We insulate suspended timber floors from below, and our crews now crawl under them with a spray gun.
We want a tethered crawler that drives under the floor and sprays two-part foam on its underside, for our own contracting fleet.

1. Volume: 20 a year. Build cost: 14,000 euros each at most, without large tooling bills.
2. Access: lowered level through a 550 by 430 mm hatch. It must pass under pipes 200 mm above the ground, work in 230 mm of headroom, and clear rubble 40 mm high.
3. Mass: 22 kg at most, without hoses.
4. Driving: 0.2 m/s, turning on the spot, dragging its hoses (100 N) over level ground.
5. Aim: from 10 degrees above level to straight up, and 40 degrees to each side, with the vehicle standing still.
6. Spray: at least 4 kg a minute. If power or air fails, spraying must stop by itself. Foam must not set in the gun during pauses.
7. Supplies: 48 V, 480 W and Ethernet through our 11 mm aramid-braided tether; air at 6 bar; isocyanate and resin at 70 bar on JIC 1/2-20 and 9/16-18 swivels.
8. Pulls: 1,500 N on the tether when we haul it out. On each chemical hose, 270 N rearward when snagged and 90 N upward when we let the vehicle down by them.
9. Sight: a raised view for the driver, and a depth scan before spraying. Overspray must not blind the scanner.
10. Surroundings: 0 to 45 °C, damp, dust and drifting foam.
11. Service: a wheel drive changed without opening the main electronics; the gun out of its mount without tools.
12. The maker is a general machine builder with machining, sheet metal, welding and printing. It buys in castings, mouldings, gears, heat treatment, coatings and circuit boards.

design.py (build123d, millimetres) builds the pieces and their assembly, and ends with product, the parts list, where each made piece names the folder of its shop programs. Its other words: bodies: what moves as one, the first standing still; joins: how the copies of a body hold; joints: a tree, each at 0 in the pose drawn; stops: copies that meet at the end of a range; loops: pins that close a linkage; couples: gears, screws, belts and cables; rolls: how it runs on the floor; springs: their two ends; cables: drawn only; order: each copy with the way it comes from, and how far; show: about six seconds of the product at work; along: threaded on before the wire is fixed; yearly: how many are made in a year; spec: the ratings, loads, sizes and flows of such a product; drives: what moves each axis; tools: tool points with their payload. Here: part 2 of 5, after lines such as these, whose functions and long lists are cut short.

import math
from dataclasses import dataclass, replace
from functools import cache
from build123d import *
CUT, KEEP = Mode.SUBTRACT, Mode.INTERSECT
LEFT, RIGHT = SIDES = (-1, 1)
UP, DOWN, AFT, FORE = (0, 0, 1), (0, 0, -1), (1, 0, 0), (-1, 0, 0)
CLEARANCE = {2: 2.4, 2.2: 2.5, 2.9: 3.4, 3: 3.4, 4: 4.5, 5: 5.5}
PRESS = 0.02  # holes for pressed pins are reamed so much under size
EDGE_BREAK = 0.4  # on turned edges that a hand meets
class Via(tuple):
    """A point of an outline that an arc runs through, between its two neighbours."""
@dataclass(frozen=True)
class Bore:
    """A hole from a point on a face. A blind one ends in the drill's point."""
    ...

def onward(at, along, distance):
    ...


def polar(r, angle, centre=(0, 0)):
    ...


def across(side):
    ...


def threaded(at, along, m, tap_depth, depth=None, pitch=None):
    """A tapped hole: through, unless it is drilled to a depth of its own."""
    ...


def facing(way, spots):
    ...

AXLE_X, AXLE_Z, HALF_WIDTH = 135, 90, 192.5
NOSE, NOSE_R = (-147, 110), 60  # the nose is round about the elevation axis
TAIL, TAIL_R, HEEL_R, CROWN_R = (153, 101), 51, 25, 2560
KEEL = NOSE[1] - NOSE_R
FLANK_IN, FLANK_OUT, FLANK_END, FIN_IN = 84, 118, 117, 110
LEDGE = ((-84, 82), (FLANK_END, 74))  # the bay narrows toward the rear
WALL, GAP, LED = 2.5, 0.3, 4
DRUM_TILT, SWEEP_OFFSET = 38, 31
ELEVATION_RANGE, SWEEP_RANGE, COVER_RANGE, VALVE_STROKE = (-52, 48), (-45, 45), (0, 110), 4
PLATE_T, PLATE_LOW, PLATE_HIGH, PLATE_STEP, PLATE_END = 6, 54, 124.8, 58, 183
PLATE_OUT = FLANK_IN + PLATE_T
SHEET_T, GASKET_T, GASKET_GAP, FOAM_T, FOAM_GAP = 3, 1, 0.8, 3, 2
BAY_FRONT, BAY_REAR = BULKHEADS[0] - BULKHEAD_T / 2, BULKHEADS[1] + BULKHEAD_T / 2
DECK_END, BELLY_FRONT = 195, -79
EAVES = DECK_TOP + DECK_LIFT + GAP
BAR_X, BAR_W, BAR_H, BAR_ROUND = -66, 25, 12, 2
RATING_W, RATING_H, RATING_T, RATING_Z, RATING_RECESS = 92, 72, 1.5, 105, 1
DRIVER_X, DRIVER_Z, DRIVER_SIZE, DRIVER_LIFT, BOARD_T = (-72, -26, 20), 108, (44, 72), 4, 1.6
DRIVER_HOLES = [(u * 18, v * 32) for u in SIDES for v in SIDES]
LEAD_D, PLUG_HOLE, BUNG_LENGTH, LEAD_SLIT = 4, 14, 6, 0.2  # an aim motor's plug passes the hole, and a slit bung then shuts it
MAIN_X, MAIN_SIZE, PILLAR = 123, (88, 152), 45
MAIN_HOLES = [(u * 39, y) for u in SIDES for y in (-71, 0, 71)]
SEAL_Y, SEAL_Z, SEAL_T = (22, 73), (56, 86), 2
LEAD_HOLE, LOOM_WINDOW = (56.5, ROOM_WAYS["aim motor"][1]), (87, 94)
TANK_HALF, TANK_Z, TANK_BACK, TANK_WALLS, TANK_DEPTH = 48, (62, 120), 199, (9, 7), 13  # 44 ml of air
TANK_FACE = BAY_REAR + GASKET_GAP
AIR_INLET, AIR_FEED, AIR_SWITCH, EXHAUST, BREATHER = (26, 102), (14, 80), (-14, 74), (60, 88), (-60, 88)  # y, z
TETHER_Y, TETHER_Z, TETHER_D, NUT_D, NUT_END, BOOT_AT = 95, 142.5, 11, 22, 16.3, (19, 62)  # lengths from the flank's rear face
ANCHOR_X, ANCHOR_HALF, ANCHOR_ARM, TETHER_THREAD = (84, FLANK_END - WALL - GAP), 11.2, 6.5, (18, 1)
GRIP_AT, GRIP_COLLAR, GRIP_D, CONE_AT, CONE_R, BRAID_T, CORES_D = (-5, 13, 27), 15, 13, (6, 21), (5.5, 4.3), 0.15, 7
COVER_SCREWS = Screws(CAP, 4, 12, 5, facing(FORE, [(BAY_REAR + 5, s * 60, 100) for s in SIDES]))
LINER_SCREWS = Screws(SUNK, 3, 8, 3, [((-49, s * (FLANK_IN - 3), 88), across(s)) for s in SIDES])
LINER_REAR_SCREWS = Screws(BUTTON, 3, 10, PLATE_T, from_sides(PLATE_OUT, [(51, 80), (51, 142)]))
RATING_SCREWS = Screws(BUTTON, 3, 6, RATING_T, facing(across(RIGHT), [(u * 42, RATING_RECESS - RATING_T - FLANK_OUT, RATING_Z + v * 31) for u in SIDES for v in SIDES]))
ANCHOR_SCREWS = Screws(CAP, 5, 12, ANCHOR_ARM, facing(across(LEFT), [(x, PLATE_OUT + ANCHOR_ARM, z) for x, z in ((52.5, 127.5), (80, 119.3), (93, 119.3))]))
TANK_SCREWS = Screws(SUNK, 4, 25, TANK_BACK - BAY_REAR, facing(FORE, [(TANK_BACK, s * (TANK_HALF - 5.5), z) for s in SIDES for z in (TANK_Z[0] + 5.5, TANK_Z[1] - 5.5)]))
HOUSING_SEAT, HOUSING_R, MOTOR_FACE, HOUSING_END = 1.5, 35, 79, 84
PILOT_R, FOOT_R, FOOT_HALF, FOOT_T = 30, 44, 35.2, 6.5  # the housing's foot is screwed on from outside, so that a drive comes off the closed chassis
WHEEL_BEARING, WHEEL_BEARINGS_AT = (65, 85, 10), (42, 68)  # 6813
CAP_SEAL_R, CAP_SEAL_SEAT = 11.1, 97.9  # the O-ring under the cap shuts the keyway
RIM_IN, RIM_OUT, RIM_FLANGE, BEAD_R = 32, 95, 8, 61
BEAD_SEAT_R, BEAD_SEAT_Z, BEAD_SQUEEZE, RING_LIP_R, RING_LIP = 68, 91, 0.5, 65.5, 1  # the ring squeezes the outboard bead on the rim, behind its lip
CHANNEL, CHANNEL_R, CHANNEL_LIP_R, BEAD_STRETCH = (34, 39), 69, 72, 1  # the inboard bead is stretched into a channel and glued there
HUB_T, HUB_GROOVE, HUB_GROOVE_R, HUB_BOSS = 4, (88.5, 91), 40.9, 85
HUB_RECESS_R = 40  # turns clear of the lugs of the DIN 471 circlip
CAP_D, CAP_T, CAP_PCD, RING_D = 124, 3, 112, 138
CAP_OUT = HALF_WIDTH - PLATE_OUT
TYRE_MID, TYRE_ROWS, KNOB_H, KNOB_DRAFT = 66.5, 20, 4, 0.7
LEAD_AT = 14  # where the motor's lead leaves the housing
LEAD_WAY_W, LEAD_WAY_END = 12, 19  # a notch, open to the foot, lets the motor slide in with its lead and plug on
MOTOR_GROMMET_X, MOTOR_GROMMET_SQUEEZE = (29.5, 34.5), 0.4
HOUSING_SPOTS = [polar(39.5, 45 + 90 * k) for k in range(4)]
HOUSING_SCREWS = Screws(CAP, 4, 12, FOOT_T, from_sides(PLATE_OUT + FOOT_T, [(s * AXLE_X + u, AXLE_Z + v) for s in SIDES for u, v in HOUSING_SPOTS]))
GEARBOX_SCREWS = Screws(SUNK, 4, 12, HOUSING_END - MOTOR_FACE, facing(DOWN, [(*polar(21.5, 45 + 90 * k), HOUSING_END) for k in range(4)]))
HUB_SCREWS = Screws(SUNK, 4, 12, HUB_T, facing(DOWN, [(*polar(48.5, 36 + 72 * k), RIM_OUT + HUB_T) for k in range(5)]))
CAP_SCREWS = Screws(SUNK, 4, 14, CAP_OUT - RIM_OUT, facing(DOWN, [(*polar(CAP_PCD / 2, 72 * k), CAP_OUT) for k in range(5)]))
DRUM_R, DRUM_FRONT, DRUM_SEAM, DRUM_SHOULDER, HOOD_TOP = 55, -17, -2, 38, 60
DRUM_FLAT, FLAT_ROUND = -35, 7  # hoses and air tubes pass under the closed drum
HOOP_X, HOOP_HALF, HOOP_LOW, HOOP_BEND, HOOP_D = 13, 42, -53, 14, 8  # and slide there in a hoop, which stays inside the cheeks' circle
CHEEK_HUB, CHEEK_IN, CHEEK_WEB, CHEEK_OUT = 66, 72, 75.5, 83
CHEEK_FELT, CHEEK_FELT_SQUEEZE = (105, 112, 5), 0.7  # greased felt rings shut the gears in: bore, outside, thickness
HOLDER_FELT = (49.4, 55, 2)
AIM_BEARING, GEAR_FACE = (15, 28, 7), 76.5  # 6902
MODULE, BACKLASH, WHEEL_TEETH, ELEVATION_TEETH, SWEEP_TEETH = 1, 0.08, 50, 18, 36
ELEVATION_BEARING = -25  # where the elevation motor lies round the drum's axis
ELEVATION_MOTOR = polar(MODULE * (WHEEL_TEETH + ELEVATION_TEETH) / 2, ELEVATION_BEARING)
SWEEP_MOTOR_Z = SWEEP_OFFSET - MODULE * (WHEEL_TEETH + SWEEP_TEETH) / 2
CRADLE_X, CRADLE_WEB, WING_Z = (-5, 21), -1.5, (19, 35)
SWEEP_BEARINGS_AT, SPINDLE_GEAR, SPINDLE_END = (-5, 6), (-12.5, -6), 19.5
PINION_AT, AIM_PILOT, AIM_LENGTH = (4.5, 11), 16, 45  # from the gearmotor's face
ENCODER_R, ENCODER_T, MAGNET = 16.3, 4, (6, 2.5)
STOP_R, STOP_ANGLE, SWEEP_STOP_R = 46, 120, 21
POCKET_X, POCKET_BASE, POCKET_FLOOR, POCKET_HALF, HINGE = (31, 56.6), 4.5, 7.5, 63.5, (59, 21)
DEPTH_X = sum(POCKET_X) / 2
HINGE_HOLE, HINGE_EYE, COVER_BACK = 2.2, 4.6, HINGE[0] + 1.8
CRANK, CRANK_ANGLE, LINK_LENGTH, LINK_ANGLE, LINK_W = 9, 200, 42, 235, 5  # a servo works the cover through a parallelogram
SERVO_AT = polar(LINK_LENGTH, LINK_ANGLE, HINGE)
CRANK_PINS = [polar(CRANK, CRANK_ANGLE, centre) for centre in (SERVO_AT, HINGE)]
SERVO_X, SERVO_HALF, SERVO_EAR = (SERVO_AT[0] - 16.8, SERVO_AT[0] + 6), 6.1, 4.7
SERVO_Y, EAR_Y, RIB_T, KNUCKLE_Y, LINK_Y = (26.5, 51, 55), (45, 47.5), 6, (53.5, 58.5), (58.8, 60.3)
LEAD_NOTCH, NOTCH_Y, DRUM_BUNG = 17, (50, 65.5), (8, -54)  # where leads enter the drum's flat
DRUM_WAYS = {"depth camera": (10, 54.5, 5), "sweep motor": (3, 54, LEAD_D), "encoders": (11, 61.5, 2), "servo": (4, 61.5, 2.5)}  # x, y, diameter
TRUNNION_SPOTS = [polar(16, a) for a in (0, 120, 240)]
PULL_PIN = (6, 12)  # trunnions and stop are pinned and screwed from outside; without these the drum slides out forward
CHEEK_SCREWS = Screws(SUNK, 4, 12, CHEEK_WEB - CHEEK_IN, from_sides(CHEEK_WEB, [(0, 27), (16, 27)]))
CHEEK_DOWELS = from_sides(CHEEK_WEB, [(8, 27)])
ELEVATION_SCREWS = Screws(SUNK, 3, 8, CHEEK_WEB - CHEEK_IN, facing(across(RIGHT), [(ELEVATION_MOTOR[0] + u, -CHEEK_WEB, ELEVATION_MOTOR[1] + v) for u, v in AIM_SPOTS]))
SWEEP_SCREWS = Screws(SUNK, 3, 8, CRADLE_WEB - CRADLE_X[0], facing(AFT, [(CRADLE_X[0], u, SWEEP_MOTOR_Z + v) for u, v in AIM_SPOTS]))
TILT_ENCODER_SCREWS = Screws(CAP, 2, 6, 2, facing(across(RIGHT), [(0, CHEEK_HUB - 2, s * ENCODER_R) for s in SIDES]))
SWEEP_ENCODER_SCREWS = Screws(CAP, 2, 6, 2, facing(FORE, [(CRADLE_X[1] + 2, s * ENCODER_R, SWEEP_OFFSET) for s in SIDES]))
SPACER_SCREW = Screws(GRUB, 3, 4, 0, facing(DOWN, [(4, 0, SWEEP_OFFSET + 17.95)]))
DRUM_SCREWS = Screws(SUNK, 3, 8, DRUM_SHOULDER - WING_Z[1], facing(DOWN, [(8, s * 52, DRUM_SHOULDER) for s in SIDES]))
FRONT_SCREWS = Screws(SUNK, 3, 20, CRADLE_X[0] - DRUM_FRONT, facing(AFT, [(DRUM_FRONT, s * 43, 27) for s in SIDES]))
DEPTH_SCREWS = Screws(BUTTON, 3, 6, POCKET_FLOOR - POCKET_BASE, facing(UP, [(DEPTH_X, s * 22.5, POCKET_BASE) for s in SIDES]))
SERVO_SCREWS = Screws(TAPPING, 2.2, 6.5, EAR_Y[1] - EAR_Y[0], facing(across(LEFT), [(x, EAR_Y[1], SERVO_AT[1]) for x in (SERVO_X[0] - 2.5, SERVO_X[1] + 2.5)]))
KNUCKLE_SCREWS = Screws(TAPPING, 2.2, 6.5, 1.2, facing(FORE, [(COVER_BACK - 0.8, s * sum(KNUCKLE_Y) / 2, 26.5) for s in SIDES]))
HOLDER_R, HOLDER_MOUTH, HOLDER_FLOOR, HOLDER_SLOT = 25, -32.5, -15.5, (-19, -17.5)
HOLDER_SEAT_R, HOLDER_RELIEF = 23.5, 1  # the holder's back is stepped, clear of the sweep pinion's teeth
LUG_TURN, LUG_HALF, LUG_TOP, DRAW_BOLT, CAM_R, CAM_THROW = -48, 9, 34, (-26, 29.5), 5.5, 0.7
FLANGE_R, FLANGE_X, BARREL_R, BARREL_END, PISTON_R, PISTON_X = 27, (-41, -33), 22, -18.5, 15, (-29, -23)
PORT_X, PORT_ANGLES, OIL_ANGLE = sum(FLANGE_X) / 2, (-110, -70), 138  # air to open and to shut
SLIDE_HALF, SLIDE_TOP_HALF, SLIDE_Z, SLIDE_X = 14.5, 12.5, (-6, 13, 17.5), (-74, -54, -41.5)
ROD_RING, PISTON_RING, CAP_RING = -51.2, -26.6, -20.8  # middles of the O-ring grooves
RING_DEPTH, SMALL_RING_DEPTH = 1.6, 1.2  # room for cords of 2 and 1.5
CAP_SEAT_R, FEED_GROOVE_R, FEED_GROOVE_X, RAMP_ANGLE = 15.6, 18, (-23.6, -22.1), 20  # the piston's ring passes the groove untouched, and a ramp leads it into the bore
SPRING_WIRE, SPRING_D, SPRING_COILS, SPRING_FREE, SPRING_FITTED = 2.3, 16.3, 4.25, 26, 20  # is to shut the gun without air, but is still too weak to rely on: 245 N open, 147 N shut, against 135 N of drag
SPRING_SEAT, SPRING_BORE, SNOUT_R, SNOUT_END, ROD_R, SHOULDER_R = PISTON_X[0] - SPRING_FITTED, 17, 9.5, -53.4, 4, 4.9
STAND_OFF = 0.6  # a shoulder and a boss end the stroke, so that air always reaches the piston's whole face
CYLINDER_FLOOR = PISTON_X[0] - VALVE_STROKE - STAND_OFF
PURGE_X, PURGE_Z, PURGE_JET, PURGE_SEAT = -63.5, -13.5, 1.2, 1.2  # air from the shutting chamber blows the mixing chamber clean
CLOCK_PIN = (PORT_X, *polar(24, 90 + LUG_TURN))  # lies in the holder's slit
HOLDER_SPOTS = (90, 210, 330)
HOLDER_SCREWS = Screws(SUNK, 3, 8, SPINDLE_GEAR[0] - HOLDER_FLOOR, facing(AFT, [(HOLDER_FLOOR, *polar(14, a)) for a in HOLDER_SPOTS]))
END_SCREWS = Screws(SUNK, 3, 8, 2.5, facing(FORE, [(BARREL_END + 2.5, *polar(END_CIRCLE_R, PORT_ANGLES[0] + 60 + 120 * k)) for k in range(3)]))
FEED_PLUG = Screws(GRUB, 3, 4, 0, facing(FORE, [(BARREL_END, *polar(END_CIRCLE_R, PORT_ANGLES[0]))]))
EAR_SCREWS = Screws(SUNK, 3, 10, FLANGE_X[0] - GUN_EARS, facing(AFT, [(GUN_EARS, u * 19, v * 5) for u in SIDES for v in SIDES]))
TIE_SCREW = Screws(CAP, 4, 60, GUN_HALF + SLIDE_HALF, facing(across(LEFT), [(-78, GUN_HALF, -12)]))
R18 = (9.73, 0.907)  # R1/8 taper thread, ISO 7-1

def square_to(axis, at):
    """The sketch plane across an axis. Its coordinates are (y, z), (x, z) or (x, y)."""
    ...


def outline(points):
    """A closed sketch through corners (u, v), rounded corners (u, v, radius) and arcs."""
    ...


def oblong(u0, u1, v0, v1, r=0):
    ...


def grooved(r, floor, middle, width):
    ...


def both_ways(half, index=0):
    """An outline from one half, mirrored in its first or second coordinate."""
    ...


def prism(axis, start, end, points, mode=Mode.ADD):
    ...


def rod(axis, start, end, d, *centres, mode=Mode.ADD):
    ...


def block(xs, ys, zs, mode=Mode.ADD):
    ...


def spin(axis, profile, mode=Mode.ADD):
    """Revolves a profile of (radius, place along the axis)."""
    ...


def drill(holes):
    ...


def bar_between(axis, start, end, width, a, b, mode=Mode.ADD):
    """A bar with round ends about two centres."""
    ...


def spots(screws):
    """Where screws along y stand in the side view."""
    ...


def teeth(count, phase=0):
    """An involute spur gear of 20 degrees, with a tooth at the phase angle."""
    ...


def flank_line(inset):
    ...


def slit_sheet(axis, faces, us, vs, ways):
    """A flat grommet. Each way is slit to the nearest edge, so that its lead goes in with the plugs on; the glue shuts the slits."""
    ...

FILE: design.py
def make_liner(side):
    (x0, y0), (x1, y1) = LEDGE
    bar_end, bar_top, screws = BAR_X + BAR_W / 2 + GAP, PLATE_LOW + BAR_H + GAP, LINER_SCREWS.on(side)
    with BuildPart() as liner:
        prism("Z", 0, 200, [(x0, side * FLANK_IN), (x0, side * y0), (x1, side * y1), (x1, side * FLANK_IN)])
        prism("Y", 0, side * PLATE_OUT, flank_line(WALL + GAP), KEEP)
        prism("Y", 0, side * PLATE_OUT, [(x0, bar_top), (bar_end, bar_top), (bar_end, PLATE_LOW + 0.5), (BAY_FRONT - GAP, PLATE_LOW + 0.5), (BAY_FRONT - GAP, EAVES),
                                         (x1 - WALL - GAP, EAVES), (x1 - WALL - GAP, 200), (x0, 200)], KEEP)
        rod("Y", 0, side * PLATE_OUT, PLUG_HOLE, LEAD_HOLE, mode=CUT)
        drill(screws.clear() + screws.wells(7, 8) + [replace(hole, depth=4.75, blind=True) for hole in LINER_REAR_SCREWS.on(side).pilots()])
    return liner.part


def make_tail_cover():
    front, half, bow = PLATE_END + GAP, PLATE_OUT + 3, 213
    with BuildPart(mode=Mode.PRIVATE) as room:
        prism("Y", WALL - half, half - WALL, [(front, KEEL + WALL), (205, KEEL + WALL, 20), (205, 122, 6), (front, 122)])
    with BuildPart() as cover:
        prism("Y", -half, half, [(front, KEEL), (bow, KEEL, HEEL_R), (bow, 122, 6), (DECK_END, PLATE_HIGH), (front, PLATE_HIGH)])
        prism("Z", 0, 200, [(front, -half), (208, -half), Via((bow - 0.5, 0)), (208, half), (front, half)], KEEP)
        add(room.part, mode=CUT)
        rod("X", BAY_REAR, 206, 12, *[at[1:] for at, _ in COVER_SCREWS.heads])
        rod("X", front, bow, 18, AIR_INLET, mode=CUT)
        drill(COVER_SCREWS.clear() + COVER_SCREWS.wells(7.6, 30))
    return cover.part


def tank_lines():
    """The air reservoir's outside and its hollow."""
    (low, high), (end, wall) = TANK_Z, TANK_WALLS
    return oblong(-TANK_HALF, TANK_HALF, low, high, 5), oblong(end - TANK_HALF, TANK_HALF - end, low + wall, high - wall, 10)


TANK_HOLES = TANK_SCREWS.clear(TANK_BACK - TANK_FACE) + [threaded((TANK_BACK, *AIR_INLET), FORE, R18[0], TANK_BACK - TANK_FACE - TANK_DEPTH, pitch=R18[1])]


def make_air_reservoir(drilled=True):
    """Behind its non-return valve it keeps the air for one last purge, if the air line fails while the gun sprays."""
    outside, hollow = tank_lines()
    with BuildPart() as tank:
        prism("X", TANK_FACE, TANK_BACK, outside)
        prism("X", TANK_FACE, TANK_FACE + TANK_DEPTH, hollow, CUT)
        drill(TANK_HOLES * drilled)
    return tank.part


def make_reservoir_gasket():
    (outside, hollow), faces = tank_lines(), (BAY_REAR, BAY_REAR + GASKET_T)
    with BuildPart() as sheet:
        prism("X", *faces, outside)
        prism("X", *faces, hollow, CUT)
        rod("X", *faces, CLEARANCE[4], *[at[1:] for at, _ in TANK_SCREWS.heads], mode=CUT)
    return sheet.part


def rating_line(more=0):
    return oblong(-RATING_W / 2 - more, RATING_W / 2 + more, RATING_Z - RATING_H / 2 - more, RATING_Z + RATING_H / 2 + more, 4)


def make_rating_plate():
    with BuildPart() as plate:
        prism("Y", RATING_RECESS - RATING_T - FLANK_OUT, RATING_RECESS - FLANK_OUT, rating_line())
        drill(RATING_SCREWS.clear())
    return plate.part


ANCHOR_HOLES = ANCHOR_SCREWS.clear() + [threaded((ANCHOR_X[1], TETHER_Y, TETHER_Z), FORE, TETHER_THREAD[0], ANCHOR_X[1] - ANCHOR_X[0], pitch=TETHER_THREAD[1])]


def make_tether_anchor(drilled=True):
    """Its arm lies on the side plate, between the drivers' room, the loom's grommet and the rear drive."""
    (front, back), ((toe, high), _, (heel, low)), edge, corner = ANCHOR_X, spots(ANCHOR_SCREWS), 5, 4.2
    top, saddle = TETHER_Z + ANCHOR_HALF, EAVES - corner - GAP
    with BuildPart() as anchor:
        prism("Y", PLATE_OUT, PLATE_OUT + ANCHOR_ARM, [
            (toe - edge, high - edge, 3), (toe + 7, high - edge, corner), (toe + 12, low - edge, 3), (heel + edge, low - edge, 3), (heel + edge, saddle, corner), (back, saddle, 2), (back, top),
            (front, top), (front, saddle, corner), (front - 9, saddle, corner), (toe + 9, high + edge, 3), (toe - edge, high + edge, 3)])
        block(ANCHOR_X, (FLANK_IN + GAP, TETHER_Y + ANCHOR_HALF), (EAVES, top))
        drill(ANCHOR_HOLES * drilled)
    return anchor.part


NUT_SEAT, NUT_THREAD, RELIEF_R = ANCHOR_X[1] - FLANK_END, (-12.8, -4.3), 8.35
TETHER_NUT_PROFILE = [(GRIP_COLLAR / 2 + 0.3, NUT_THREAD[0]), (8.4, NUT_THREAD[0]), (TETHER_THREAD[0] / 2, NUT_THREAD[0] + 0.6), (TETHER_THREAD[0] / 2, NUT_THREAD[1]), (RELIEF_R, NUT_THREAD[1]), (RELIEF_R, NUT_SEAT),
                      (NUT_D / 2, NUT_SEAT), (NUT_D / 2, NUT_END - 0.6), (NUT_D / 2 - 0.6, NUT_END), (GRIP_D / 2, NUT_END), (GRIP_D / 2, GRIP_AT[1]), (GRIP_COLLAR / 2, GRIP_AT[1]),
                      (GRIP_COLLAR / 2, NUT_THREAD[0] + 0.3)]
TETHER_GRIP_PROFILE = [(CONE_R[0], GRIP_AT[0]), (GRIP_COLLAR / 2 - 0.05, GRIP_AT[0]), (GRIP_COLLAR / 2 - 0.05, GRIP_AT[1]), (GRIP_D / 2 - 0.05, GRIP_AT[1]), (GRIP_D / 2 - 0.05, GRIP_AT[2] - 0.6),
                       (GRIP_D / 2 - 0.4, GRIP_AT[2]), (TETHER_D / 2, GRIP_AT[2]), (TETHER_D / 2, CONE_AT[1] + 1), (CONE_R[1], CONE_AT[1] + 1), *list(zip(CONE_R, CONE_AT))[::-1]]
PLUG_THREAD = threaded((0, 0, GRIP_AT[0]), UP, 12, 7.5, 9.5, 1)
GRIP_CONE_PROFILE = [(CORES_D / 2, CONE_AT[0]), *[(r - BRAID_T, z) for r, z in zip(CONE_R, CONE_AT)], (CORES_D / 2, CONE_AT[1])]


def make_tether_nut():
    return turned("Z", TETHER_NUT_PROFILE)


def make_tether_grip():
    return turned("Z", TETHER_GRIP_PROFILE, [PLUG_THREAD])


def make_grip_cone():
    """The braid is spread over it and potted in the grip with epoxy; the cores pass through it, slack."""
    return turned("Z", GRIP_CONE_PROFILE)


def board(size, holes):
    with BuildPart() as bare:
        prism("Z", 0, BOARD_T, oblong(-size[0] / 2, size[0] / 2, -size[1] / 2, size[1] / 2))
        rod("Z", 0, BOARD_T, 3.2, *holes, mode=CUT)
    return bare.part


def make_driver_board():
    return board(DRIVER_SIZE, DRIVER_HOLES)


def make_main_board():
    return board(MAIN_SIZE, MAIN_HOLES)


# ---------------------------------------------------------------- wheels
JOURNAL_R, SEAT_R = (WHEEL_BEARING[0] - 0.02) / 2, (WHEEL_BEARING[1] - 0.04) / 2  # the standing ring slides on (g6), the turning one is pressed in (P7)
BEARINGS_END = WHEEL_BEARINGS_AT[1] + WHEEL_BEARING[2]
CIRCLIP_R, CIRCLIP_T, CIRCLIP_GROOVE = 31, 2.5, 2.65  # DIN 471, 65
PILOT_END = 0.2 - HOUSING_SEAT
HOUSING_PROFILE = [(27, PILOT_END), (PILOT_R - 0.3, PILOT_END), (PILOT_R, PILOT_END + 0.3), (PILOT_R, 0), (FOOT_R, 0), (FOOT_R, FOOT_T), (HOUSING_R + 0.5, FOOT_T), (HOUSING_R, FOOT_T + 0.5),
                   (HOUSING_R, WHEEL_BEARINGS_AT[0] - 1.5), (HOUSING_R - 0.6, WHEEL_BEARINGS_AT[0]),
                   (JOURNAL_R, WHEEL_BEARINGS_AT[0]), (JOURNAL_R, BEARINGS_END), (CIRCLIP_R, BEARINGS_END), (CIRCLIP_R, BEARINGS_END + CIRCLIP_GROOVE), (JOURNAL_R, BEARINGS_END + CIRCLIP_GROOVE),
                   (JOURNAL_R, HOUSING_END - 0.8), (JOURNAL_R - 0.8, HOUSING_END), (16, HOUSING_END), (16, MOTOR_FACE + 0.5), (16.5, MOTOR_FACE), (26.3, MOTOR_FACE), (26.3, PILOT_END + 0.7)]
HOUSING_HOLES = replace(HOUSING_SCREWS, heads=facing(UP, [(*spot, 0) for spot in HOUSING_SPOTS])).clear() + GEARBOX_SCREWS.clear()


def turned(axis, profile, holes=()):
    with BuildPart() as piece:
        spin(axis, profile)
        drill(holes)
    return piece.part


def make_drive_housing():
    with BuildPart() as housing:
        spin("Z", HOUSING_PROFILE)
        block((-FOOT_HALF, FOOT_HALF), (-FOOT_HALF, FOOT_HALF), (PILOT_END, HOUSING_END), KEEP)
        block((0, FOOT_R), (-LEAD_WAY_W / 2, LEAD_WAY_W / 2), (PILOT_END, LEAD_WAY_END), CUT)
        drill(HOUSING_HOLES)
    return housing.part


def make_motor_grommet():
    """Shuts the drive housing's notch round the lead. It is glued in, and the side plate presses it home."""
    half, top = LEAD_WAY_W / 2 + MOTOR_GROMMET_SQUEEZE, LEAD_WAY_END + MOTOR_GROMMET_SQUEEZE
    with BuildPart() as grommet:
        prism("X", *MOTOR_GROMMET_X, oblong(-half, half, -MOTOR_GROMMET_SQUEEZE, top))
        rod("X", *MOTOR_GROMMET_X, LEAD_D, (0, LEAD_AT), mode=CUT)
        bar_between("X", *MOTOR_GROMMET_X, LEAD_SLIT, (0, LEAD_AT), (0, top), CUT)
    return grommet.part


BARREL_OUT, BARREL = 45.5, (CHANNEL[1] + 2, RIM_OUT - RIM_FLANGE)
SLIP_R, SEAT_END = (WHEEL_BEARING[1] + 0.03) / 2, WHEEL_BEARINGS_AT[0] + WHEEL_BEARING[2]  # only the inboard bearing is pressed; the other slides in on retaining compound
RIM_PROFILE = [(SEAT_R + 0.6, RIM_IN), (CHANNEL_LIP_R, RIM_IN), (CHANNEL_LIP_R, CHANNEL[0]), (CHANNEL_R, CHANNEL[0]), (CHANNEL_R, CHANNEL[1]), (CHANNEL_LIP_R, CHANNEL[1]), (CHANNEL_LIP_R, BARREL[0] - 1),
               (CHANNEL_LIP_R - 1, BARREL[0]), (BARREL_OUT, BARREL[0]), (BARREL_OUT, BARREL[1]), (BEAD_SEAT_R, BARREL[1]), (BEAD_SEAT_R, BEAD_SEAT_Z - 0.5), (BEAD_SEAT_R - 0.5, BEAD_SEAT_Z),
               (BEAD_R, BEAD_SEAT_Z), (BEAD_R, RIM_OUT - 0.5), (BEAD_R - 0.5, RIM_OUT), (SLIP_R + 0.7, RIM_OUT), (SLIP_R, RIM_OUT - 1.5), (SLIP_R, SEAT_END + 1), (SEAT_R, SEAT_END),
               (SEAT_R, WHEEL_BEARINGS_AT[0]), (40, WHEEL_BEARINGS_AT[0]), (40, RIM_IN + 8), (SEAT_R, RIM_IN + 8), (SEAT_R, RIM_IN + 1)]
RIM_HOLES = HUB_SCREWS.tapped(RIM_FLANGE) + CAP_SCREWS.tapped(RIM_FLANGE)


def make_rim():
    return turned("Z", RIM_PROFILE, RIM_HOLES)


SPIGOT_R, HUB_END = SLIP_R - 0.04, BEARINGS_END + 0.1
HUB_PROFILE = [(6.5, HUB_BOSS), (HUB_RECESS_R, HUB_BOSS), (HUB_RECESS_R, HUB_END), (SPIGOT_R - 0.6, HUB_END), (SPIGOT_R, HUB_END + 1), (SPIGOT_R, HUB_GROOVE[0]), (HUB_GROOVE_R, HUB_GROOVE[0]),
               (HUB_GROOVE_R, HUB_GROOVE[1]), (SPIGOT_R, HUB_GROOVE[1]), (SPIGOT_R, RIM_OUT), (54, RIM_OUT), (54, RIM_OUT + HUB_T),
               (CAP_SEAL_R, RIM_OUT + HUB_T), (CAP_SEAL_R, CAP_SEAL_SEAT), (6, CAP_SEAL_SEAT), (6, HUB_BOSS + 0.5)]
HUB_KEYWAY, PINION_KEYWAY = (4, 7.8), (2, 5)  # width, and depth from the axis: DIN 6885


def make_hub():
    with BuildPart() as hub:
        spin("Z", HUB_PROFILE)
        block((0, HUB_KEYWAY[1]), (-HUB_KEYWAY[0] / 2, HUB_KEYWAY[0] / 2), (HUB_BOSS, RIM_OUT + HUB_T), CUT)
        drill(HUB_SCREWS.clear())
    return hub.part


SPACER_LENGTH = WHEEL_BEARINGS_AT[1] - WHEEL_BEARINGS_AT[0] - WHEEL_BEARING[2]
INNER_SPACER_PROFILE = [(JOURNAL_R + 0.5, 0), (JOURNAL_R + 2.2, 0), *grooved(JOURNAL_R + 2.2, SEAT_R - 2.9, SPACER_LENGTH / 2, 2),  # its collar keeps it in line while the wheel goes on
                        (JOURNAL_R + 2.2, SPACER_LENGTH), (JOURNAL_R + 0.1, SPACER_LENGTH), (JOURNAL_R + 0.1, 0.4)]
OUTER_SPACER_PROFILE = oblong(SEAT_R - 2.4, SEAT_R - 0.1, 0, SPACER_LENGTH)


def make_inner_spacer():
    return turned("Z", INNER_SPACER_PROFILE)


def make_outer_spacer():
    return turned("Z", OUTER_SPACER_PROFILE)


CARCASS_R, BEAD_HALF, TYRE_WALL = AXLE_Z - KNOB_H, RIM_OUT - TYRE_MID, 2.2
TREAD = {0: (CARCASS_R, 0), 14.5: (85.7, 3), 28.2: (85.1, 8)}  # across the tyre: the carcass's radius and slope there


def crowned(half, crown):
    """A tyre's tread and shoulders from one side, arched over the middle."""
    whole = both_ways(half, 1)
    return whole[:len(half)] + [Via((crown, 0))] + whole[len(half):]


def tyre_room(bore):
    """The section of the tyre's hollow, between its two thick beads."""
    outboard, inboard, ledge, heel = BEAD_SEAT_Z - BEAD_SQUEEZE - TYRE_MID, CHANNEL[1] - TYRE_MID, RING_D / 2 + GAP + TYRE_WALL, CHANNEL_LIP_R + GAP + WALL
    tread = crowned([(76, 33.5), Via((80.7, 31.4)), (82.7, 26.5)], CARCASS_R - TYRE_WALL)
    return [(bore, outboard), (ledge - 1.5, outboard), (ledge, outboard + 1.5), (ledge, 33.5), *tread, (heel, -33), (heel, inboard - 1.5), (heel - 1.5, inboard), (bore, inboard)]


def knob(shape, z):
    """One tread knob, standing on the carcass at z across the tyre."""
    r, slope = TREAD[abs(z)]
    way = math.copysign(1, z)
    with BuildSketch(mode=Mode.PRIVATE) as top:
        if shape == "nut":
            RegularPolygon(9.2, 6, rotation=30)
        elif shape == "chevron":
            add(outline([(0, way * 5), (-6.5, -way * 4), (-3.5, -way * 5.5), (0, -way * 0.5), (3.5, -way * 5.5), (6.5, -way * 4)]))
        else:
            Circle(shape / 2)
    out = polar(1, way * slope)
    seat = Plane((r, 0, z), x_dir=(0, -1, 0), z_dir=(out[0], 0, out[1]))
    with BuildPart(mode=Mode.PRIVATE) as stud:
        extrude(seat * top.sketch, 2 * KNOB_H, dir=-seat.z_dir)
        loft([seat * top.sketch, seat.offset(KNOB_H - 0.2) * offset(top.sketch, -KNOB_DRAFT, kind=Kind.INTERSECTION, mode=Mode.PRIVATE)], ruled=True)
        if shape == "nut":
            extrude(seat.offset(0.5) * outline([polar(5.3, 30 + 60 * k) for k in range(6)]), KNOB_H, dir=seat.z_dir, mode=CUT)
    return stud.part


@cache
def tyre_body():
    """The tyre's outside, not yet hollow."""
    middle, inner, shoulder = TREAD
    rows = [[knob(shape, s * z) for shape, z in row for s in (SIDES if z else [1])]
            for row in ([("nut", middle), (12, inner), ("chevron", shoulder)], [(12, middle), (12, inner), (14.5, shoulder)])]
    tie, recess = crowned([(78, 26), (86.4, 26)], CARCASS_R + 1.4), RING_D / 2 + GAP
    tread = crowned([(77, 35.7), Via((82.6, 33.3)), (85, 27.5)], CARCASS_R)
    with BuildPart(mode=Mode.PRIVATE) as rib:
        prism("Y", -1.2, 1.2, tie)
    lugs = []  # the outer knobs run on down the shoulders
    for spans in ([(-6, -3), (3, 6)], [(-4, 4)]):
        with BuildPart(mode=Mode.PRIVATE) as lug:
            for span in spans:
                for s in SIDES:
                    prism("Y", *span, [(78, s * 30), (78, s * 35.5), (83, s * 35.5), (87, s * 33.5), (87, s * 30)])
        lugs.append(lug.part.solids())
    outboard = [(BEAD_R, BEAD_HALF), (RING_LIP_R, BEAD_HALF), (RING_LIP_R, BEAD_HALF - RING_LIP), (recess, BEAD_HALF - RING_LIP)]
    inboard = [(CHANNEL_LIP_R + GAP, RIM_IN - TYRE_MID), (CHANNEL_LIP_R + GAP, CHANNEL[0] - TYRE_MID), (CHANNEL_R - BEAD_STRETCH, CHANNEL[0] - TYRE_MID)]
    with BuildPart(mode=Mode.PRIVATE) as body:
        spin("Z", [(BEAD_R, 0), *outboard, (recess, 34), (71, 35.7), *tread, (74.5, -35.7), *inboard, (CHANNEL_R - BEAD_STRETCH, 0)])
        add([Rot(0, 0, 360 * k / TYRE_ROWS) * stud for k in range(TYRE_ROWS) for stud in [*rows[k % 2], *lugs[k % 2]] + [rib.part] * (k % 2)])
    return body.part


def make_tyre():
    with BuildPart() as tyre:
        add(tyre_body())
        spin("Z", tyre_room(BEAD_R - 1), CUT)
    return tyre.part


RING_OUT = CAP_OUT - 0.5
RING_VENTS = [Bore((*polar(64.2 + 2.6 * (k % 2), 36 + 72 * group + 2.2 * k), RING_OUT), DOWN, 2, 4, blind=True) for group in range(5) for k in range(-4, 5)]


def make_bead_ring(drilled=True):
    with BuildPart() as ring:
        spin("Z", [(54.4, RIM_OUT), (RING_LIP_R, RIM_OUT), (RING_LIP_R, RIM_OUT - RING_LIP), (RING_D / 2, RIM_OUT - RING_LIP), (RING_D / 2, RING_OUT),
                   (CAP_D / 2 + GAP, RING_OUT), (CAP_D / 2 + GAP, CAP_OUT - CAP_T), (54.4, CAP_OUT - CAP_T)])
        with BuildSketch(Plane.XY.offset(RIM_OUT)):
            with PolarLocations(CAP_PCD / 2 - 2, 5):
                SlotCenterToCenter(4, CLEARANCE[4] + 0.2)
        extrude(amount=CAP_OUT - RIM_OUT, mode=CUT)
        drill(RING_VENTS * drilled)
    return ring.part


def make_wheel_cap(drilled=True):
    with BuildPart() as cap:
        rod("Z", CAP_OUT - CAP_T, CAP_OUT, CAP_D)
        drill(CAP_SCREWS.clear(CAP_T) * drilled)
    return cap.part


# ---------------------------------------------------------------- drum
AIM_JOURNAL_R, AIM_SEAT_R = (AIM_BEARING[0] - 0.01) / 2, (AIM_BEARING[1] - 0.02) / 2  # journals g6, seats N7
CHEEK_SEAT, TRUNNION_END, FELT_SEAT = CHEEK_WEB - AIM_BEARING[2], CHEEK_HUB + 1.5, FLANK_IN + CHEEK_FELT_SQUEEZE - CHEEK_FELT[2]


def tip_r(count):
    return MODULE * (count / 2 + 1)


def trunnion_profile(side):
    flange = tip_r(WHEEL_TEETH) if side == LEFT else 22
    pocket = [(0, TRUNNION_END)] if side == LEFT else [(0, TRUNNION_END + MAGNET[1]), (3.05, TRUNNION_END + MAGNET[1]), (3.05, TRUNNION_END)]
    profile = pocket + [(AIM_JOURNAL_R - 0.5, TRUNNION_END), (AIM_JOURNAL_R, TRUNNION_END + 0.5), (AIM_JOURNAL_R, CHEEK_WEB + 0.1), (9.3, CHEEK_WEB + 0.1), (9.3, GEAR_FACE), (flange, GEAR_FACE),
                        (flange, FLANK_IN), (0, FLANK_IN)]
    return [(r, side * y) for r, y in profile]


def trunnion_holes(side):
    face, inward = side * FLANK_IN, across(-side)
    return [threaded((u, face, v), inward, 4, FLANK_IN - GEAR_FACE) for u, v in TRUNNION_SPOTS] + [Bore((0, face, 0), inward, PULL_PIN[0], 8, blind=True, ream=True)]


def make_trunnion(side):
    """The left one carries the fixed gear that the elevation pinion walks round."""
    with BuildPart() as trunnion:
        spin("Y", trunnion_profile(side))
        if side == LEFT:
            prism("Y", 0, -FLANK_OUT, teeth(WHEEL_TEETH, ELEVATION_BEARING + DRUM_TILT + 180 / WHEEL_TEETH), KEEP)
        drill(trunnion_holes(side))
    return trunnion.part


def cheek_profile(side):
    hub, recess, felt = 17.5 if side == LEFT else 18.5, CHEEK_FELT[0] / 2, CHEEK_FELT[1] / 2
    profile = [(12, CHEEK_HUB), (hub - EDGE_BREAK, CHEEK_HUB), (hub, CHEEK_HUB + EDGE_BREAK), (hub, CHEEK_IN), (NOSE_R - 1, CHEEK_IN), (NOSE_R, CHEEK_IN + 1),
               (NOSE_R, CHEEK_OUT - EDGE_BREAK), (NOSE_R - EDGE_BREAK, CHEEK_OUT), (felt + EDGE_BREAK, CHEEK_OUT), (felt, CHEEK_OUT - EDGE_BREAK), (felt, FELT_SEAT),
               (recess, FELT_SEAT), (recess, CHEEK_WEB), (AIM_SEAT_R + 0.4, CHEEK_WEB), (AIM_SEAT_R, CHEEK_WEB - 0.4), (AIM_SEAT_R, CHEEK_SEAT), (12, CHEEK_SEAT)]
    return [(r, side * y) for r, y in profile]


STOP_PINS = [polar(STOP_R, STOP_ANGLE - DRUM_TILT + end + math.copysign(9, end)) for end in ELEVATION_RANGE]


def cheek_holes(side):
    web = CHEEK_WEB - CHEEK_IN
    holes = CHEEK_SCREWS.on(side).clear() + [Bore(at, way, 3, web, ream=True) for at, way in CHEEK_DOWELS if at[1] * side > 0]
    if side == LEFT:
        return holes + ELEVATION_SCREWS.clear() + [Bore((ELEVATION_MOTOR[0], -CHEEK_WEB, ELEVATION_MOTOR[1]), across(RIGHT), AIM_PILOT, web, ream=True)]
    return holes + TILT_ENCODER_SCREWS.tapped() + [Bore((x, CHEEK_IN, z), across(RIGHT), 4 - PRESS, web, ream=True) for x, z in STOP_PINS]


def make_cheek(side):
    return turned("Y", cheek_profile(side), cheek_holes(side))


CRADLE_BOSS = 18.5
CRADLE_HOLES = (CHEEK_SCREWS.tapped() + SWEEP_SCREWS.clear() + SWEEP_ENCODER_SCREWS.tapped() + DRUM_SCREWS.tapped() + FRONT_SCREWS.tapped()
                + [Bore(onward(at, way, CHEEK_WEB - CHEEK_IN), way, 3 - PRESS, 8, blind=True, ream=True) for at, way in CHEEK_DOWELS]
                + [threaded((SPACER_SCREW.heads[0][0][0], 0, SWEEP_OFFSET + CRADLE_BOSS), DOWN, 3, 5)])


def make_cradle(drilled=True):
    low, high = WING_Z
    with BuildPart() as cradle:
        prism("X", *CRADLE_X, both_ways([(11, SWEEP_OFFSET - CRADLE_BOSS, 5), (18, low, 6), (CHEEK_IN, low), (CHEEK_IN, high), (33, high, 6), (26, SWEEP_OFFSET + 11, 3),
                                         (14, SWEEP_OFFSET + 11, 6), (6, SWEEP_OFFSET + CRADLE_BOSS, 8)]))
        prism("X", CRADLE_X[0], CRADLE_WEB, [(30, low + 1), (30, low), (18, low, 6), (18, SWEEP_MOTOR_Z), Via((0, SWEEP_MOTOR_Z - 18)), (-18, SWEEP_MOTOR_Z), (-18, low, 6), (-30, low), (-30, low + 1)])
        rod("X", *CRADLE_X, 24, (0, SWEEP_OFFSET), mode=CUT)
        rod("X", CRADLE_X[0], SWEEP_BEARINGS_AT[1] + AIM_BEARING[2], 2 * AIM_SEAT_R, (0, SWEEP_OFFSET), mode=CUT)
        rod("X", *CRADLE_X, AIM_PILOT, (0, SWEEP_MOTOR_Z), mode=CUT)
        drill(CRADLE_HOLES * drilled)
    return cradle.part


NUT_AT = SWEEP_BEARINGS_AT[1] + AIM_BEARING[2]
SPINDLE_PROFILE = [(0, HOLDER_FLOOR + 0.5), (4.5, HOLDER_FLOOR + 0.5), (4.98, HOLDER_FLOOR + 1), (4.98, SPINDLE_GEAR[0]), (tip_r(WHEEL_TEETH), SPINDLE_GEAR[0]), (tip_r(WHEEL_TEETH), SPINDLE_GEAR[1]),
                   (9.3, SPINDLE_GEAR[1]), (9.3, CRADLE_X[0]), (AIM_JOURNAL_R, CRADLE_X[0]), (AIM_JOURNAL_R, NUT_AT - 2), (AIM_JOURNAL_R - 0.5, NUT_AT - 1.5), (5.2, NUT_AT - 1.5), (5.2, NUT_AT + 0.5),
                   (6, NUT_AT + 0.5), (6, SPINDLE_END - 0.7), (5.3, SPINDLE_END), (3.05, SPINDLE_END), (3.05, SPINDLE_END - MAGNET[1]), (0, SPINDLE_END - MAGNET[1])]
GEAR_W = SPINDLE_GEAR[1] - SPINDLE_GEAR[0]
SPINDLE_HOLES = [threaded((SPINDLE_GEAR[0], *polar(14, a + LUG_TURN)), AFT, 3, GEAR_W) for a in HOLDER_SPOTS] + [Bore((SPINDLE_GEAR[0], 0, SWEEP_STOP_R), AFT, 3 - PRESS, GEAR_W, ream=True)]


def make_spindle():
    with BuildPart() as spindle:
        spin("X", SPINDLE_PROFILE)
        prism("X", -30, 30, teeth(WHEEL_TEETH), KEEP)
        drill(SPINDLE_HOLES)
    return spindle.part


SWEEP_SPACER_PROFILE = oblong(11.5, AIM_SEAT_R - 0.05, SWEEP_BEARINGS_AT[0] + AIM_BEARING[2], SWEEP_BEARINGS_AT[1])
SPINDLE_SPACER_PROFILE = oblong(7.6, 9.3, SWEEP_BEARINGS_AT[0] + AIM_BEARING[2], SWEEP_BEARINGS_AT[1])


def make_sweep_spacer():
    return turned("X", SWEEP_SPACER_PROFILE)


def make_spindle_spacer():
    return turned("X", SPINDLE_SPACER_PROFILE)


def pinion_profile(count):
    near, far = PINION_AT
    return [(4.4, near), (tip_r(count), near), (tip_r(count), far), (4, far), (4, near + 0.4)]


def make_pinion(count):
    with BuildPart() as pinion:
        spin("Z", pinion_profile(count))
        prism("Z", 0, 20, teeth(count), KEEP)
        block((0, PINION_KEYWAY[1]), (-PINION_KEYWAY[0] / 2, PINION_KEYWAY[0] / 2), PINION_AT, CUT)
    return pinion.part

def drum_form(inset, half):
    """The drum's barrel with the hood over the sweep drive: its outside, or with an inset its room."""
    r, flat, front, shoulder = DRUM_R - inset, DRUM_FLAT + inset, DRUM_FRONT + inset, WING_Z[1] if inset else DRUM_SHOULDER
    with BuildPart(mode=Mode.PRIVATE) as hood:
        prism("X", front, 40, both_ways([(46 - inset, 30), (41 - inset, 46 - inset / 2, 8), (24 - inset / 2, HOOD_TOP - inset, 8)]))
        prism("Y", -50, 50, [(front - 1, 20), (front - 1, HOOD_TOP + 2), (20.5 - 1.3 * inset, HOOD_TOP + 2), (28.5 - inset, 52.5 - inset / 2, 4), (POCKET_X[0] - 0.5 - inset, 42), (POCKET_X[0] - 0.5 - inset, 20)], KEEP)
    with BuildPart(mode=Mode.PRIVATE) as form:
        prism("Y", -half, half, [(front, flat, FLAT_ROUND - inset), (math.sqrt(r ** 2 - flat ** 2), flat, FLAT_ROUND - inset), Via((r, 0)), (math.sqrt(r ** 2 - shoulder ** 2), shoulder), (front, shoulder)])
        add(hood.part)
        for s in SIDES:
            rod("Y", s * (55 + inset), s * half, 45 - 2 * inset)
    return form.part


@cache
def drum_skin():
    half, (wall, back) = CHEEK_IN - GAP, POCKET_X
    with BuildPart(mode=Mode.PRIVATE) as skin:
        add(drum_form(0, half))
        prism("Y", -half, half, [(16, DRUM_SHOULDER - 1), (27, 44, 3), (wall, 44), (wall, DRUM_SHOULDER - 1)])
        for s in SIDES:
            prism("Y", s * POCKET_HALF, s * half, [(16, DRUM_SHOULDER - 1), (32, 50, 6), (44, 47, 6), polar(NOSE_R + 1, 30), Via(polar(NOSE_R + 0.5, 16)), polar(NOSE_R, 5), (40, 5)])
            rod("Y", s * POCKET_HALF, s * half, 7, HINGE)
        add(drum_form(WALL, half + 1), mode=CUT)
        prism("Y", -POCKET_HALF - WALL, POCKET_HALF + WALL, [(wall - WALL, POCKET_BASE), (back + WALL, POCKET_BASE), (back + 1.5, 17), (40, DRUM_SHOULDER - 1), (wall - WALL, DRUM_SHOULDER - 1)])
        prism("Y", -POCKET_HALF, POCKET_HALF, [(wall, POCKET_FLOOR), (back, POCKET_FLOOR), (back, 17), (70, 17), (70, 70), (wall, 70)], CUT)
    return skin.part


def servo_line(longer=0, wider=0):
    return oblong(SERVO_X[0] - longer, SERVO_X[1] + longer, SERVO_AT[1] - SERVO_HALF - wider, SERVO_AT[1] + SERVO_HALF + wider)


def make_drum_shell():
    rib_front, rib_top = SERVO_X[0] - SERVO_EAR - 1, SERVO_AT[1] + SERVO_HALF + 3
    with BuildPart(mode=Mode.PRIVATE) as hoop:
        with BuildLine() as path:
            FilletPolyline(*[(HOOP_X, y, z) for y, z in both_ways([(HOOP_HALF, DRUM_FLAT + 1), (HOOP_HALF, HOOP_LOW)])], radius=HOOP_BEND)
        with BuildSketch(Plane((HOOP_X, HOOP_HALF, DRUM_FLAT + 1))):
            Circle(HOOP_D / 2)
        sweep(path=path.line)
    with BuildPart() as shell:
        prism("Y", EAR_Y[0] - RIB_T, EAR_Y[0], [(rib_front, DRUM_FLAT), (DRUM_R, DRUM_FLAT), (DRUM_R, POCKET_BASE + 1), (POCKET_X[0], POCKET_BASE + 1), (rib_front, rib_top)])  # the servo's rib
        add(drum_form(1, CHEEK_IN), mode=KEEP)
        prism("Y", 0, CHEEK_IN, servo_line(0.2, 0.2), CUT)
        add([drum_skin(), hoop.part])
        block((-70, DRUM_SEAM + 0.1), (-80, 80), (-70, 70), CUT)
        block((DRUM_SEAM, LEAD_NOTCH), NOTCH_Y, (DRUM_FLAT, DRUM_FLAT + WALL), CUT)  # the leads are laid in from the seam
        rod("Z", DRUM_FLAT, DRUM_FLAT + WALL, PLUG_HOLE, DRUM_BUNG, mode=CUT)
        prism("Z", POCKET_BASE, POCKET_FLOOR, oblong(DEPTH_X - 9, DEPTH_X + 5, 46, 53.5, 2), CUT)  # passes the depth camera's plug
        prism("Z", POCKET_BASE, POCKET_FLOOR, oblong(POCKET_X[0] + 1.5, DEPTH_X + 4, LINK_Y[0] - 0.8, LINK_Y[1] + 0.8), CUT)  # and the link
        rod("Y", -CHEEK_IN, CHEEK_IN, HINGE_HOLE, HINGE, mode=CUT)
        drill(DRUM_SCREWS.clear() + DEPTH_SCREWS.clear() + [replace(hole, depth=RIB_T) for hole in SERVO_SCREWS.pilots()])
    return shell.part


def make_drum_grommet():
    return slit_sheet("Z", (DRUM_FLAT - SEAL_T, DRUM_FLAT), (DRUM_SEAM - 4, LEAD_NOTCH + 4), (NOTCH_Y[0] - 3.5, NOTCH_Y[1] + 3.5), DRUM_WAYS.values())


def make_drum_front():
    with BuildPart() as front:
        add(drum_skin())
        block((DRUM_SEAM - 0.1, 80), (-80, 80), (-70, 70), CUT)
        rod("X", DRUM_FRONT + 1, CRADLE_X[0], 9, *[at[1:] for at, _ in FRONT_SCREWS.heads])
        rod("X", DRUM_FRONT + 1, DRUM_FRONT + WALL + 1, HOLDER_FELT[1] + 2, (0, SWEEP_OFFSET))  # the felt ring's seat
        rod("X", DRUM_FRONT, DRUM_FRONT + HOLDER_FELT[2], HOLDER_FELT[1], (0, SWEEP_OFFSET), mode=CUT)
        rod("X", DRUM_FRONT, DRUM_FRONT + WALL + 1, 2 * HOLDER_R + 1, (0, SWEEP_OFFSET), mode=CUT)
        drill(FRONT_SCREWS.clear())
    return front.part


def make_cheek_felt():
    return make_sleeve(*CHEEK_FELT)


def make_holder_felt():
    return make_sleeve(*HOLDER_FELT)


COVER_INSIDE = [(54.5, 35), (COVER_BACK - 2, 29.4), (COVER_BACK - 2, HINGE[1] - 1)]


def make_camera_cover():
    half, lip, (x, z) = POCKET_HALF - GAP, POCKET_X[0] + 1.5, HINGE
    with BuildPart() as cover:
        prism("Y", -half, half, [(lip, 37), (55.5, 37, 1), (COVER_BACK, 30, 1), (COVER_BACK, z), (x - 2, z), (lip, 33)])
        prism("Y", WALL - half, half - WALL, [(lip - 1, 35), *COVER_INSIDE, (lip - 1, z - 1)], CUT)
        rod("Y", -half, half, HINGE_EYE, HINGE)
        for s in SIDES:
            rod("Y", s * (KNUCKLE_Y[0] - 4), s * half, HINGE_HOLE, HINGE, mode=CUT)
            rod("Y", s * (KNUCKLE_Y[0] - 0.2), s * (KNUCKLE_Y[1] + 0.2), HINGE_EYE + 0.4, HINGE, mode=CUT)
            extrude(Plane((58, s * (half - 2.5), 33.5), z_dir=(0.8, s, 0.6)) * outline(oblong(-15, 15, -15, 15)), 5, dir=(0.8, s, 0.6), mode=CUT)  # the ridge's bevelled end
        prism("Z", 34, 38, oblong(43, 48.5, -37.2, -34.8, 1), CUT)
        drill(KNUCKLE_SCREWS.clear() + KNUCKLE_SCREWS.wells(4.6, 1))
    return cover.part


def make_cover_knuckle():
    """The right one takes the link's pin."""
    half, (x, z), (pilot, _) = (KNUCKLE_Y[1] - KNUCKLE_Y[0]) / 2, CRANK_PINS[1], KNUCKLE_SCREWS.pilots()
    with BuildPart() as knuckle:
        prism("Y", -half, half, [(x - 1, z), (x - 1, COVER_INSIDE[0][1]), *COVER_INSIDE])
        bar_between("Y", -half, half, HINGE_EYE, HINGE, (x, z))
        rod("Y", -half, half, HINGE_HOLE, HINGE, mode=CUT)
        rod("Y", -half, half, 2 - PRESS, (x, z), mode=CUT)
        drill([replace(pilot, at=(pilot.at[0], 0, pilot.at[2]))])
    return knuckle.part


LINK_HOLES = [Bore((x, LINK_Y[1], z), across(LEFT), 2.1, LINK_Y[1] - LINK_Y[0]) for x, z in CRANK_PINS]


def make_cover_link(drilled=True):
    with BuildPart() as link:
        bar_between("Y", *LINK_Y, LINK_W, *CRANK_PINS)
        drill(LINK_HOLES * drilled)
    return link.part


# ---------------------------------------------------------------- gun
HOLDER_HOLES = HOLDER_SCREWS.clear() + [Bore((HOLDER_FLOOR, 0, 0), AFT, 10, SPINDLE_GEAR[0] - HOLDER_FLOOR, ream=True), Bore((DRAW_BOLT[0], LUG_HALF, DRAW_BOLT[1]), across(LEFT), CLEARANCE[4], 2 * LUG_HALF)]
SLIT, SLOT_FROM = 3, 8  # the collar is slit between its lugs, and cut free of its floor above this height


def make_gun_holder(drilled=True):
    with BuildPart() as holder:
        rod("X", HOLDER_SLOT[0], SPINDLE_GEAR[0] - HOLDER_RELIEF, 2 * HOLDER_R)
        rod("X", HOLDER_FLOOR, SPINDLE_GEAR[0], 2 * HOLDER_SEAT_R)
        if drilled:
            block(HOLDER_SLOT, (-30, 30), (SLOT_FROM, LUG_TOP), CUT)
        with BuildSketch(square_to("X", HOLDER_MOUTH)) as collar:
            Circle(HOLDER_R)
            add(outline(oblong(-LUG_HALF, LUG_HALF, 0, LUG_TOP, 1)))
            fillet(collar.vertices().filter_by_position(Axis.Y, 1, HOLDER_R), 3.2)
        extrude(amount=HOLDER_SLOT[0] - HOLDER_MOUTH)
        rod("X", HOLDER_MOUTH, HOLDER_FLOOR, 2 * BARREL_R + 0.04, mode=CUT)
        if drilled:
            block((HOLDER_MOUTH, HOLDER_SLOT[0]), (-SLIT / 2, SLIT / 2), (0, LUG_TOP), CUT)
            drill(HOLDER_HOLES)
    return holder.part


RAMP_END = FEED_GROOVE_X[0] - (CAP_SEAT_R - PISTON_R) / math.tan(math.radians(RAMP_ANGLE))
CYLINDER_PROFILE = [(ROD_R, SNOUT_END), (SNOUT_R - 0.5, SNOUT_END), (SNOUT_R - 0.04, SNOUT_END + 0.5), (SNOUT_R - 0.04, FLANGE_X[0]), (FLANGE_R - 1, FLANGE_X[0]), (FLANGE_R, FLANGE_X[0] + 1),
                    (FLANGE_R, FLANGE_X[1]), (BARREL_R, FLANGE_X[1]), (BARREL_R, BARREL_END - 1), (BARREL_R - 0.5, BARREL_END), (CAP_SEAT_R + 0.45, BARREL_END), (CAP_SEAT_R, BARREL_END - 1.2),
                    (CAP_SEAT_R, FEED_GROOVE_X[1]), (FEED_GROOVE_R, FEED_GROOVE_X[1]), (FEED_GROOVE_R, FEED_GROOVE_X[0]), (CAP_SEAT_R, FEED_GROOVE_X[0]), (PISTON_R, RAMP_END), (PISTON_R, CYLINDER_FLOOR),
                    (SPRING_BORE / 2, CYLINDER_FLOOR), (SPRING_BORE / 2, SPRING_SEAT), (ROD_R, SPRING_SEAT), *grooved(ROD_R, ROD_R + SMALL_RING_DEPTH, ROD_RING, 2)[::-1]]


def cylinder_holes():
    """Both air ports are in the flange. From the first, a plugged drilling leads on to the rear chamber."""
    radial = lambda angle, m, full, depth: threaded((PORT_X, *polar(FLANGE_R, angle)), (0, *polar(-1, angle)), m, full, depth)
    holes = [radial(PORT_ANGLES[0], 5, 6, 10), radial(PORT_ANGLES[1], 5, 6, 15), radial(OIL_ANGLE, 3, 5, 15), replace(*FEED_PLUG.tapped(), depth=BARREL_END - PORT_X), *END_SCREWS.tapped(), *EAR_SCREWS.tapped()]
    holes += [Bore((FLANGE_X[0], 0, PURGE_Z), AFT, PURGE_JET, CYLINDER_FLOOR - FLANGE_X[0]), Bore((FLANGE_X[1], *CLOCK_PIN[1:]), FORE, 2.5 - PRESS, 4.5, blind=True, ream=True)]
    return holes + [Bore((CYLINDER_FLOOR, *polar(13, a)), FORE, 2, CYLINDER_FLOOR - PORT_X, blind=True) for a in (PORT_ANGLES[1], OIL_ANGLE)]


def make_gun_cylinder():
    return turned("X", CYLINDER_PROFILE, cylinder_holes())


LAND_R, CAP_LAND_R, ROD_END, PISTON_BACK, SHOULDER_X = PISTON_R - 0.04, CAP_SEAT_R - 0.04, SLIDE_X[1] - 7, PISTON_X[1] - STAND_OFF, SPRING_SEAT + VALVE_STROKE
END_CAP_PROFILE = [(0, PISTON_X[1]), (CAP_LAND_R - 0.4, PISTON_X[1]), (CAP_LAND_R, PISTON_X[1] + 0.4), *grooved(CAP_LAND_R, CAP_SEAT_R - RING_DEPTH, CAP_RING, 2.5), (CAP_LAND_R, BARREL_END),
                   (BARREL_R - 0.1, BARREL_END), (BARREL_R - 0.1, BARREL_END + END_SCREWS.grip), (0, BARREL_END + END_SCREWS.grip)]
PISTON_PROFILE = [(0, ROD_END), (1.9, ROD_END), (2.5, ROD_END + 0.6), (2.5, SLIDE_X[1] - 1.5), (1.9, SLIDE_X[1] - 1.5), (1.9, SLIDE_X[1]), (ROD_R - 0.4, SLIDE_X[1]), (ROD_R - 0.03, SLIDE_X[1] + 1),
                  (ROD_R - 0.03, SHOULDER_X), (SHOULDER_R, SHOULDER_X), (SHOULDER_R, PISTON_X[0]), (LAND_R - 0.4, PISTON_X[0]), (LAND_R, PISTON_X[0] + 0.4),
                  *grooved(LAND_R, PISTON_R - RING_DEPTH, PISTON_RING, 2.5), (LAND_R, PISTON_BACK - 0.4), (LAND_R - 0.4, PISTON_BACK), (ROD_R, PISTON_BACK), (ROD_R - STAND_OFF, PISTON_X[1]), (0, PISTON_X[1])]
PISTON_HOLES = [Bore((PISTON_BACK, s * 8, 0), FORE, 3, 2.5, blind=True) for s in SIDES]  # for a pin spanner


def make_end_cap():
    return turned("X", END_CAP_PROFILE, END_SCREWS.clear())


def make_piston():
    return turned("X", PISTON_PROFILE, PISTON_HOLES)


def make_gun_spring():
    return make_sleeve(SPRING_D - 2 * SPRING_WIRE, SPRING_D, SPRING_FITTED)


TIE_AT = TIE_SCREW.heads[0][0]
